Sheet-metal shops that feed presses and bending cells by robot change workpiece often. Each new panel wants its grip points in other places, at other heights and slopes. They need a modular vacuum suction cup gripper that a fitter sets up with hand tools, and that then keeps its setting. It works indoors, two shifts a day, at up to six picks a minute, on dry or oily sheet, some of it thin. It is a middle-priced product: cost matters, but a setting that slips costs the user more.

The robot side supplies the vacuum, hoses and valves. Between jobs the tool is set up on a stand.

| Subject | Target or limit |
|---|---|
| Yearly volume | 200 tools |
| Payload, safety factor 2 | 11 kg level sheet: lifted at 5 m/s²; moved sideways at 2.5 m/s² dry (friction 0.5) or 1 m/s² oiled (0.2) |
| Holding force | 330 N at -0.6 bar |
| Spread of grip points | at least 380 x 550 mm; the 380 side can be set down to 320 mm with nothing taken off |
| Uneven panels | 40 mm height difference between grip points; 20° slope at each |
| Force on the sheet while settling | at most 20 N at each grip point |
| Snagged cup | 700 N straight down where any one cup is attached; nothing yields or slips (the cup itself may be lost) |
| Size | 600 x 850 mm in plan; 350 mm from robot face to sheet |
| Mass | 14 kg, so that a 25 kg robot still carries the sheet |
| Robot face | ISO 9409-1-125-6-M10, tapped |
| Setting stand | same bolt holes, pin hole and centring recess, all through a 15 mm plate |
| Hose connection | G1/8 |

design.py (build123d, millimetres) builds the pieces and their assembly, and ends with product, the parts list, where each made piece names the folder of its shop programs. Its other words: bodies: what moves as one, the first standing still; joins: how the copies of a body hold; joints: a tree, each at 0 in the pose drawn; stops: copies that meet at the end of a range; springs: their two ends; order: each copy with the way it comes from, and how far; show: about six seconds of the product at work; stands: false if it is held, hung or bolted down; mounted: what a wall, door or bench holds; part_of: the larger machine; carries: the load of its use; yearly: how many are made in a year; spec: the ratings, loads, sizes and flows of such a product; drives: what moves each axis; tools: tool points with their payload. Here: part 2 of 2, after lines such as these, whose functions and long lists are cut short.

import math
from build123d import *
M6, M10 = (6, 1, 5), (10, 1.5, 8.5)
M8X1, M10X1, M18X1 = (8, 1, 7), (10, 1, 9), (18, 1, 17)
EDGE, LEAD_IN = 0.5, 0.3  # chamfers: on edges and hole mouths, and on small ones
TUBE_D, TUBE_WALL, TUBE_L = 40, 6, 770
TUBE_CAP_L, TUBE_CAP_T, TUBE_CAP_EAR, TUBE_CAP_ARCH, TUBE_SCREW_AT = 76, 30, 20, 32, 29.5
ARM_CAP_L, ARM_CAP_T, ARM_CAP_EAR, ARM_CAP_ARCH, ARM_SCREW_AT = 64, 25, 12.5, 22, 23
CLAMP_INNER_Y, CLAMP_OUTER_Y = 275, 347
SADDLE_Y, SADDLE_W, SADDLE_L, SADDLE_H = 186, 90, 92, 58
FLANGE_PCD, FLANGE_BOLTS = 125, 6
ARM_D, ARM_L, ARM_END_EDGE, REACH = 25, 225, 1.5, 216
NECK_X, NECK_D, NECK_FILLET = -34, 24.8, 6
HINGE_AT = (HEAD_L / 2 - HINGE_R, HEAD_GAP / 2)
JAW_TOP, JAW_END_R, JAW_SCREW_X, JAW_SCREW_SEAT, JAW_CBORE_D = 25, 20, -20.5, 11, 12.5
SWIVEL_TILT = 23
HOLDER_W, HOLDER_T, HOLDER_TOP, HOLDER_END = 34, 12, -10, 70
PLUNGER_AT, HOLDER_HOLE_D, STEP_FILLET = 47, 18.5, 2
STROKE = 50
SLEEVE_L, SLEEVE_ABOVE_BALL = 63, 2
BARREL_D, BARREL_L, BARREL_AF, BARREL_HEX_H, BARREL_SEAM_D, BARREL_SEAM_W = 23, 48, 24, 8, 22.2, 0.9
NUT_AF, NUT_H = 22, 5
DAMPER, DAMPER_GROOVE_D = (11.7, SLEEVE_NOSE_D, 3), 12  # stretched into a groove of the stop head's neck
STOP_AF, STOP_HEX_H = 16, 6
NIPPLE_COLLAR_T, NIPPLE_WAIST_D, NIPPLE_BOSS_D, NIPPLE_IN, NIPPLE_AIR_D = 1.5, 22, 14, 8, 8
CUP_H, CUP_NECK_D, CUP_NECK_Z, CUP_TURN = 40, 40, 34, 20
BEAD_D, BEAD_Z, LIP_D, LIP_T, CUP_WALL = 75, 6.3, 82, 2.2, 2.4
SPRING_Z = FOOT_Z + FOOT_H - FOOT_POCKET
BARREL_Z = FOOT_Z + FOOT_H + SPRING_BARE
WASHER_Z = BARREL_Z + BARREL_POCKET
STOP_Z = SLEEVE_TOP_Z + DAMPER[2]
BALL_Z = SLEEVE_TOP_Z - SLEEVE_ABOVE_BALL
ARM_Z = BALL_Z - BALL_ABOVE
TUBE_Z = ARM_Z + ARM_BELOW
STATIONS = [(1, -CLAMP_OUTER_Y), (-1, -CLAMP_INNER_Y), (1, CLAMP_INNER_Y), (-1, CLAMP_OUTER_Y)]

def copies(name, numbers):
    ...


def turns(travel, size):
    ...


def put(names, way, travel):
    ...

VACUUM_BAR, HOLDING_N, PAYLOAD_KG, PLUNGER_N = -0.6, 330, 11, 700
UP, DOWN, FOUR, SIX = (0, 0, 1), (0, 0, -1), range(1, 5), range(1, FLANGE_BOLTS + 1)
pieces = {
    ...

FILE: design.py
    "Flange washer": {"bought": "ISO7089 M10", "finish": "zinc steel"},
    "Flange nut": {"bought": "ISO4032 M10", "finish": "zinc steel"},
    "Flange pin": {"bought": "ISO2338 10x20"},
    "Saddle dowel": {"bought": "ISO2338 8x20"},
    "Saddle screw": {"bought": "ISO4762 M10x40", "finish": "zinc steel"},
    "Bright tube screw": {"bought": "ISO4762 M10x40", "finish": "zinc steel"},
    "Black tube screw": {"bought": "ISO4762 M10x40", "finish": "blackened steel"},
    "Bright arm screw": {"bought": "ISO4762 M10x25", "finish": "zinc steel"},
    "Black arm screw": {"bought": "ISO4762 M10x25", "finish": "blackened steel"},
    "Bright lock washer": {"bought": "serrated lock washer DIN 9250 VS10, 10.5 x 16 x 1.5", "material": "spring steel", "finish": "zinc steel", "grams": 1.3},
    "Black lock washer": {"bought": "serrated lock washer DIN 9250 VS10, 10.5 x 16 x 1.5, black", "material": "spring steel", "finish": "blackened steel", "grams": 1.3},
    "Key pin": {"bought": "ISO2338 3x10"},
    "Head screw": {"bought": "ISO4762 M10x65", "finish": "zinc steel"},
    "Hinge pin": {"bought": "slotted spring pin ISO 8752 5 x 24", "material": "spring steel", "finish": "blackened steel", "grams": 2.3},
    "Jaw screw": {"bought": "ISO4762 M6x25", "finish": "zinc steel"},
    "Jaw washer": {"bought": "serrated lock washer DIN 9250 VS6, 6.4 x 10 x 1", "material": "spring steel", "finish": "zinc steel", "grams": 0.4},
    "Upper bush": {"bought": "plain bearing bush ISO 3547 10 x 12 x 10", "material": "bronze", "finish": "bronze", "grams": 3},
    "Lower bush": {"bought": "plain bearing bush ISO 3547 12 x 14 x 10", "material": "bronze", "finish": "bronze", "grams": 3.5},
    "Seat washer": {"bought": "shim washer DIN 988 12 x 18 x 1", "material": "stainless steel", "finish": "stainless steel", "grams": 1.1},
    "Cup seal": {"bought": "ORING 14x2", "material": "rubber NBR"},
}

# Each setting runs until it meets a neighbour: clamp on clamp or saddle, head on clamp, cup on cup or on the next clamp, holder on the opposite plunger.
# With the neighbours set aside, clamps go all round and along the free tube, and swivels all round; the ranges are those of this setting
CLAMP_ROOM = CLAMP_OUTER_Y - CLAMP_INNER_Y - ARM_CAP_L
SADDLE_ROOM = CLAMP_INNER_Y - ARM_CAP_L / 2 - SADDLE_Y - SADDLE_L / 2
CLAMP_OFF = TUBE_L / 2 - CLAMP_OUTER_Y + ARM_CAP_L / 2
CLAMP_SLIDES = [[-CLAMP_OFF, CLAMP_ROOM], [-CLAMP_ROOM, SADDLE_ROOM], [-SADDLE_ROOM, CLAMP_ROOM], [-CLAMP_ROOM, CLAMP_OFF]]
CLAMP_UP, CLAMP_DOWN, ARM_IN, SWIVEL_TURN, ALL_ROUND = 179, 73, 147, [-249, 67], [-180, 180]
ARM_OUT = ARM_L - REACH - NECK_X + TUBE_CAP_L / 2
JAW_OPEN, JAW_SCREW_OUT = 90, 46
HEIGHT_DOWN = SLEEVE_ABOVE_BALL - HOLDER_TOP - NUT_H
HEIGHT_UP = BALL_Z + HOLDER_TOP - HOLDER_T - NUT_H - BARREL_Z - BARREL_L
NUT_RUNS = {"upper": HEIGHT_DOWN + DAMPER[2] + LEAD_IN, "lower": -HEIGHT_UP}  # to the stop head, and to the barrel

bodies = {"frame": ["Adapter plate-1"], "tube": ["Main tube-1"]}
joins = [[f"Saddle dowel-{n}", f"Saddle-{(n + 1) // 2}", "press"] for n in FOUR]
joins += [[piece, "Adapter plate-1", "press"] for piece in ("Centring ring-1", "Flange pin-1")]
joints = [{"name": "tube", "type": "turn-slide", "on": "frame", "moves": "tube", "at": [0, 0, TUBE_Z], "axis": [0, 1, 0],
           "range": {"slide": [-SADDLE_ROOM, SADDLE_ROOM], "turn": ALL_ROUND}, "holds_by": ["Tube cap-5", "Main tube-1"]}]
stops, springs, tools, flows = [], [], [], []
order = [
    {"put": ["Adapter plate-1"]},
    put(["Centring ring-1", "Flange pin-1"], UP, 20),
    *[step for n in (1, 2) for step in (
        {"group": f"saddle {n}", "steps": [{"put": [f"Saddle-{n}"]}, put(copies("Saddle dowel", (2 * n - 1, 2 * n)), UP, 20)]},
        put([f"@saddle {n}"], DOWN, 30))],
    put(copies("Saddle screw", range(1, 9)), UP, 45),
    put(["Main tube-1"], DOWN, 50),
    put(copies("Tube cap", range(5, 9)), DOWN, 40),
    put(copies("Bright lock washer", range(5, 9)) + copies("Black lock washer", range(5, 9)), DOWN, 20),
    put(copies("Bright tube screw", range(5, 9)) + copies("Black tube screw", range(5, 9)), DOWN, 45),
    put(copies("Cross clamp", FOUR), DOWN, 40),
    put(copies("Tube cap", FOUR), UP, 40),
    put(copies("Bright lock washer", FOUR) + copies("Black lock washer", FOUR), UP, 20),
    put(copies("Bright tube screw", FOUR) + copies("Black tube screw", FOUR), UP, 45),
]
for n, (side, y) in enumerate(STATIONS, 1):
    x, cup_y, outward = side * REACH, y + side * PLUNGER_AT, (side, 0, 0)
    own = lambda *names: [f"{name}-{n}" for name in names]
    slack_nuts = {f"upper nut {n}": turns(HEIGHT_DOWN, M18X1), f"lower nut {n}": -turns(HEIGHT_UP, M18X1)}
    washers = [f"{kind} lock washer-{k}" for k in (n, n + 8) for kind in ("Bright", "Black")]
    key_pins = copies("Key pin", range(3 * n - 2, 3 * n + 1))
    bodies[f"clamp {n}"] = own("Cross clamp", "Tube cap", "Arm cap", "Bright tube screw", "Black tube screw", "Bright arm screw", "Black arm screw") + washers
    bodies[f"arm {n}"] = own("Arm", "Swivel body", "Head screw") + key_pins
    bodies[f"jaw {n}"] = own("Swivel jaw", "Hinge pin")
    bodies[f"jaw screw {n}"] = own("Jaw screw", "Jaw washer")
    bodies[f"holder {n}"] = own("Ball holder")
    bodies[f"upper nut {n}"], bodies[f"lower nut {n}"] = own("Thin nut"), [f"Thin nut-{n + 4}"]
    bodies[f"guide {n}"] = own("Guide sleeve", "Barrel", "Upper bush", "Lower bush", "Seat washer")
    bodies[f"rod {n}"] = own("Rod", "Stop head", "Damper ring", "Spring", "Foot", "Cup seal", "Nipple", "Cup")
    joins += [*[[pin, f"Arm-{n}", "press"] for pin in key_pins], [*own("Hinge pin", "Swivel jaw"), "press"], [*own("Upper bush", "Guide sleeve"), "press"],
              [*own("Lower bush", "Barrel"), "press"], [*own("Cup", "Nipple"), "overmould"]]
    joints += [
        {"name": f"clamp {n}", "type": "turn-slide", "on": "tube", "moves": f"clamp {n}", "at": [0, y, TUBE_Z], "axis": [0, 1, 0],
         "range": {"slide": CLAMP_SLIDES[n - 1], "turn": sorted((-side * CLAMP_UP, side * CLAMP_DOWN))}, "comes_out": abs(y) == CLAMP_OUTER_Y,
         "holds_by": [f"Tube cap-{n}", "Main tube-1"]},
        {"name": f"arm {n}", "type": "turn-slide", "on": f"clamp {n}", "moves": f"arm {n}", "at": [0, y, ARM_Z], "axis": list(outward),
         "range": {"slide": [-ARM_IN, ARM_OUT], "turn": ALL_ROUND}, "comes_out": True, "holds_by": own("Arm cap", "Arm")},
        {"name": f"swivel {n}", "type": "ball", "on": f"arm {n}", "moves": f"holder {n}", "at": [x, y, BALL_Z], "axis": [0, side, 0],
         "range": {"tilt": [-SWIVEL_TILT, SWIVEL_TILT], "lean": [-SWIVEL_TILT, SWIVEL_TILT], "turn": SWIVEL_TURN}, "holds_by": own("Swivel jaw", "Ball holder")},
        {"name": f"jaw screw {n}", "type": "screw", "on": f"arm {n}", "moves": f"jaw screw {n}", "at": [x + side * JAW_SCREW_X, y, BALL_Z], "axis": list(UP),
         "pitch": M6[1], "range": [0, turns(JAW_SCREW_OUT, M6)], "comes_out": True},
        {"name": f"jaw {n}", "type": "hinge", "on": f"arm {n}", "moves": f"jaw {n}", "at": [x + side * HINGE_AT[0], y, BALL_Z + HINGE_AT[1]], "axis": [0, side, 0],
         "range": [0, JAW_OPEN], "after": {f"jaw screw {n}": turns(JAW_SCREW_OUT, M6)}, "holds_by": own("Jaw washer", "Swivel jaw")},
        {"name": f"height {n}", "type": "slide", "on": f"holder {n}", "moves": f"guide {n}", "at": [x, cup_y, BALL_Z], "axis": list(UP),
         "range": [-HEIGHT_DOWN, HEIGHT_UP], "after": slack_nuts, "holds_by": own("Thin nut", "Guide sleeve")},
        *[{"name": f"{nut} nut {n}", "type": "screw", "on": f"guide {n}", "moves": f"{nut} nut {n}", "at": [x, cup_y, BALL_Z], "axis": list(UP),
           "pitch": M18X1[1], "range": sorted((0, turns(run, M18X1)))} for nut, run in NUT_RUNS.items()],
        {"name": f"plunger {n}", "type": "turn-slide", "on": f"guide {n}", "moves": f"rod {n}", "at": [x, cup_y, BARREL_Z], "axis": list(UP),
         "range": {"slide": [0, STROKE], "turn": ALL_ROUND}},
    ]
    stops += [{"joint": f"arm {n}.slide", "at": -ARM_IN, "between": own("Swivel body", "Cross clamp")},
              {"joint": f"plunger {n}.slide", "at": 0, "between": own("Damper ring", "Guide sleeve")},
              {"joint": f"plunger {n}.slide", "at": STROKE, "between": own("Rod", "Guide sleeve")}]
    springs += [{"copy": f"Spring-{n}", "from": [f"rod {n}", [x, cup_y, SPRING_Z]], "to": [f"guide {n}", [x, cup_y, WASHER_Z]]}]
    tools += [{"on": f"Cup-{n}", "at": [x, cup_y, 0], "payload_kg": PAYLOAD_KG / 4}]
    flows += [{"of": "air", "bar": VACUUM_BAR, "in": [x, cup_y, CUP_H - NIPPLE_IN + 1], "out": [x, cup_y, STOP_Z + STOP_HEX_H - 1], "bore": 4}]
    order += [
        {"group": f"arm {n}", "steps": [
            {"put": own("Arm")}, put(key_pins, outward, 15), put(own("Swivel body"), outward, 20), put(own("Head screw"), outward, 80),
            put(own("Ball holder"), UP, 45), put(own("Swivel jaw"), UP, 30), put(own("Hinge pin"), (0, -side, 0), 30),
            put(own("Jaw washer"), UP, 20), put(own("Jaw screw"), UP, 45)]},
        put([f"@arm {n}"], DOWN, 90), put(own("Arm cap"), DOWN, 30), put(washers[2:], DOWN, 20), put(own("Bright arm screw", "Black arm screw"), DOWN, 35),
        {"group": f"guide {n}", "steps": [
            {"put": own("Barrel")}, put(own("Lower bush"), DOWN, 25), put(own("Guide sleeve"), UP, 30), put(own("Upper bush"), UP, 25), put([f"Thin nut-{n + 4}"], UP, 40)]},
        put([f"@guide {n}"], DOWN, 40), put(own("Thin nut"), UP, 25),
        {"group": f"rod {n}", "steps": [
            {"put": own("Foot")}, put(own("Cup seal"), DOWN, 15), put(own("Rod"), UP, 20), put(own("Spring"), UP, 180), put(own("Seat washer"), UP, 95)]},
        put([f"@rod {n}"], DOWN, 95),
        {"group": f"stop {n}", "steps": [{"put": own("Stop head")}, put(own("Damper ring"), DOWN, 25)]},
        put([f"@stop {n}"], UP, 25),
        # The cup comes from its mould with the nipple in it
        {"group": f"cup {n}", "steps": [{"put": own("Nipple")}, put(own("Cup"), DOWN, 15)]},
        put([f"@cup {n}"], DOWN, 20),
    ]
order += [put(copies("Flange screw", SIX), DOWN, 45), put(copies("Flange washer", SIX), UP, 20), put(copies("Flange nut", SIX), UP, 20)]


def each(joint, *values):
    return {joint.format(n): value for n, value in zip(FOUR, values * 4)}


show = [
    {"move": each("plunger {}.slide", 30), "seconds": 0.7},
    {"move": each("plunger {}.slide", 0), "seconds": 0.5},
    {"move": {**each("arm {}.slide", -70), **each("clamp {}.turn", -25, 25), "tube.slide": 8, "clamp 1.slide": -5, "clamp 4.slide": 5}, "seconds": 1.2},
    {"move": {**each("swivel {}.turn", 35), **each("swivel {}.tilt", 12), **each("arm {}.turn", -12, 12, 12, -12), "tube.turn": 8}, "seconds": 1.1},
    {"move": each("plunger {}.slide", STROKE, 30, 40, 20), "seconds": 0.7},
    {"move": each("plunger {}.slide", 0), "seconds": 0.5},
    {"move": {**each("arm {}.slide", 0), **each("arm {}.turn", 0), **each("clamp {}.slide", 0), **each("clamp {}.turn", 0),
              **each("swivel {}.turn", 0), **each("swivel {}.tilt", 0), "tube.slide": 0, "tube.turn": 0}, "seconds": 1.3},
]

product = {
    "name": "Modular vacuum gripper with four bellows cups",
    "yearly": 200,
    "part_of": "sheet-handling robot",
    "stands": False,
    "mounted": ["Adapter plate-1", *copies("Flange screw", SIX), *copies("Flange washer", SIX)],
    "drives": [],
    "pieces": pieces, "bodies": bodies, "joins": joins, "joints": joints, "stops": stops, "springs": springs, "tools": tools, "order": order,
    "show": show,
    "carries": [{"on": copies("Cup", FOUR), "newtons": HOLDING_N}],
    "spec": {
        "grams": 12600,
        "size": [2 * REACH + LIP_D, TUBE_L, None],
        "mates": [["Adapter plate-1", f"PCD {FLANGE_PCD}"], *[[head, "G1/8"] for head in copies("Stop head", FOUR)]],
        "loads": [{"on": "Foot-1", "newtons": PLUNGER_N, "way": list(DOWN)}],
        "flows": flows,
    },
}
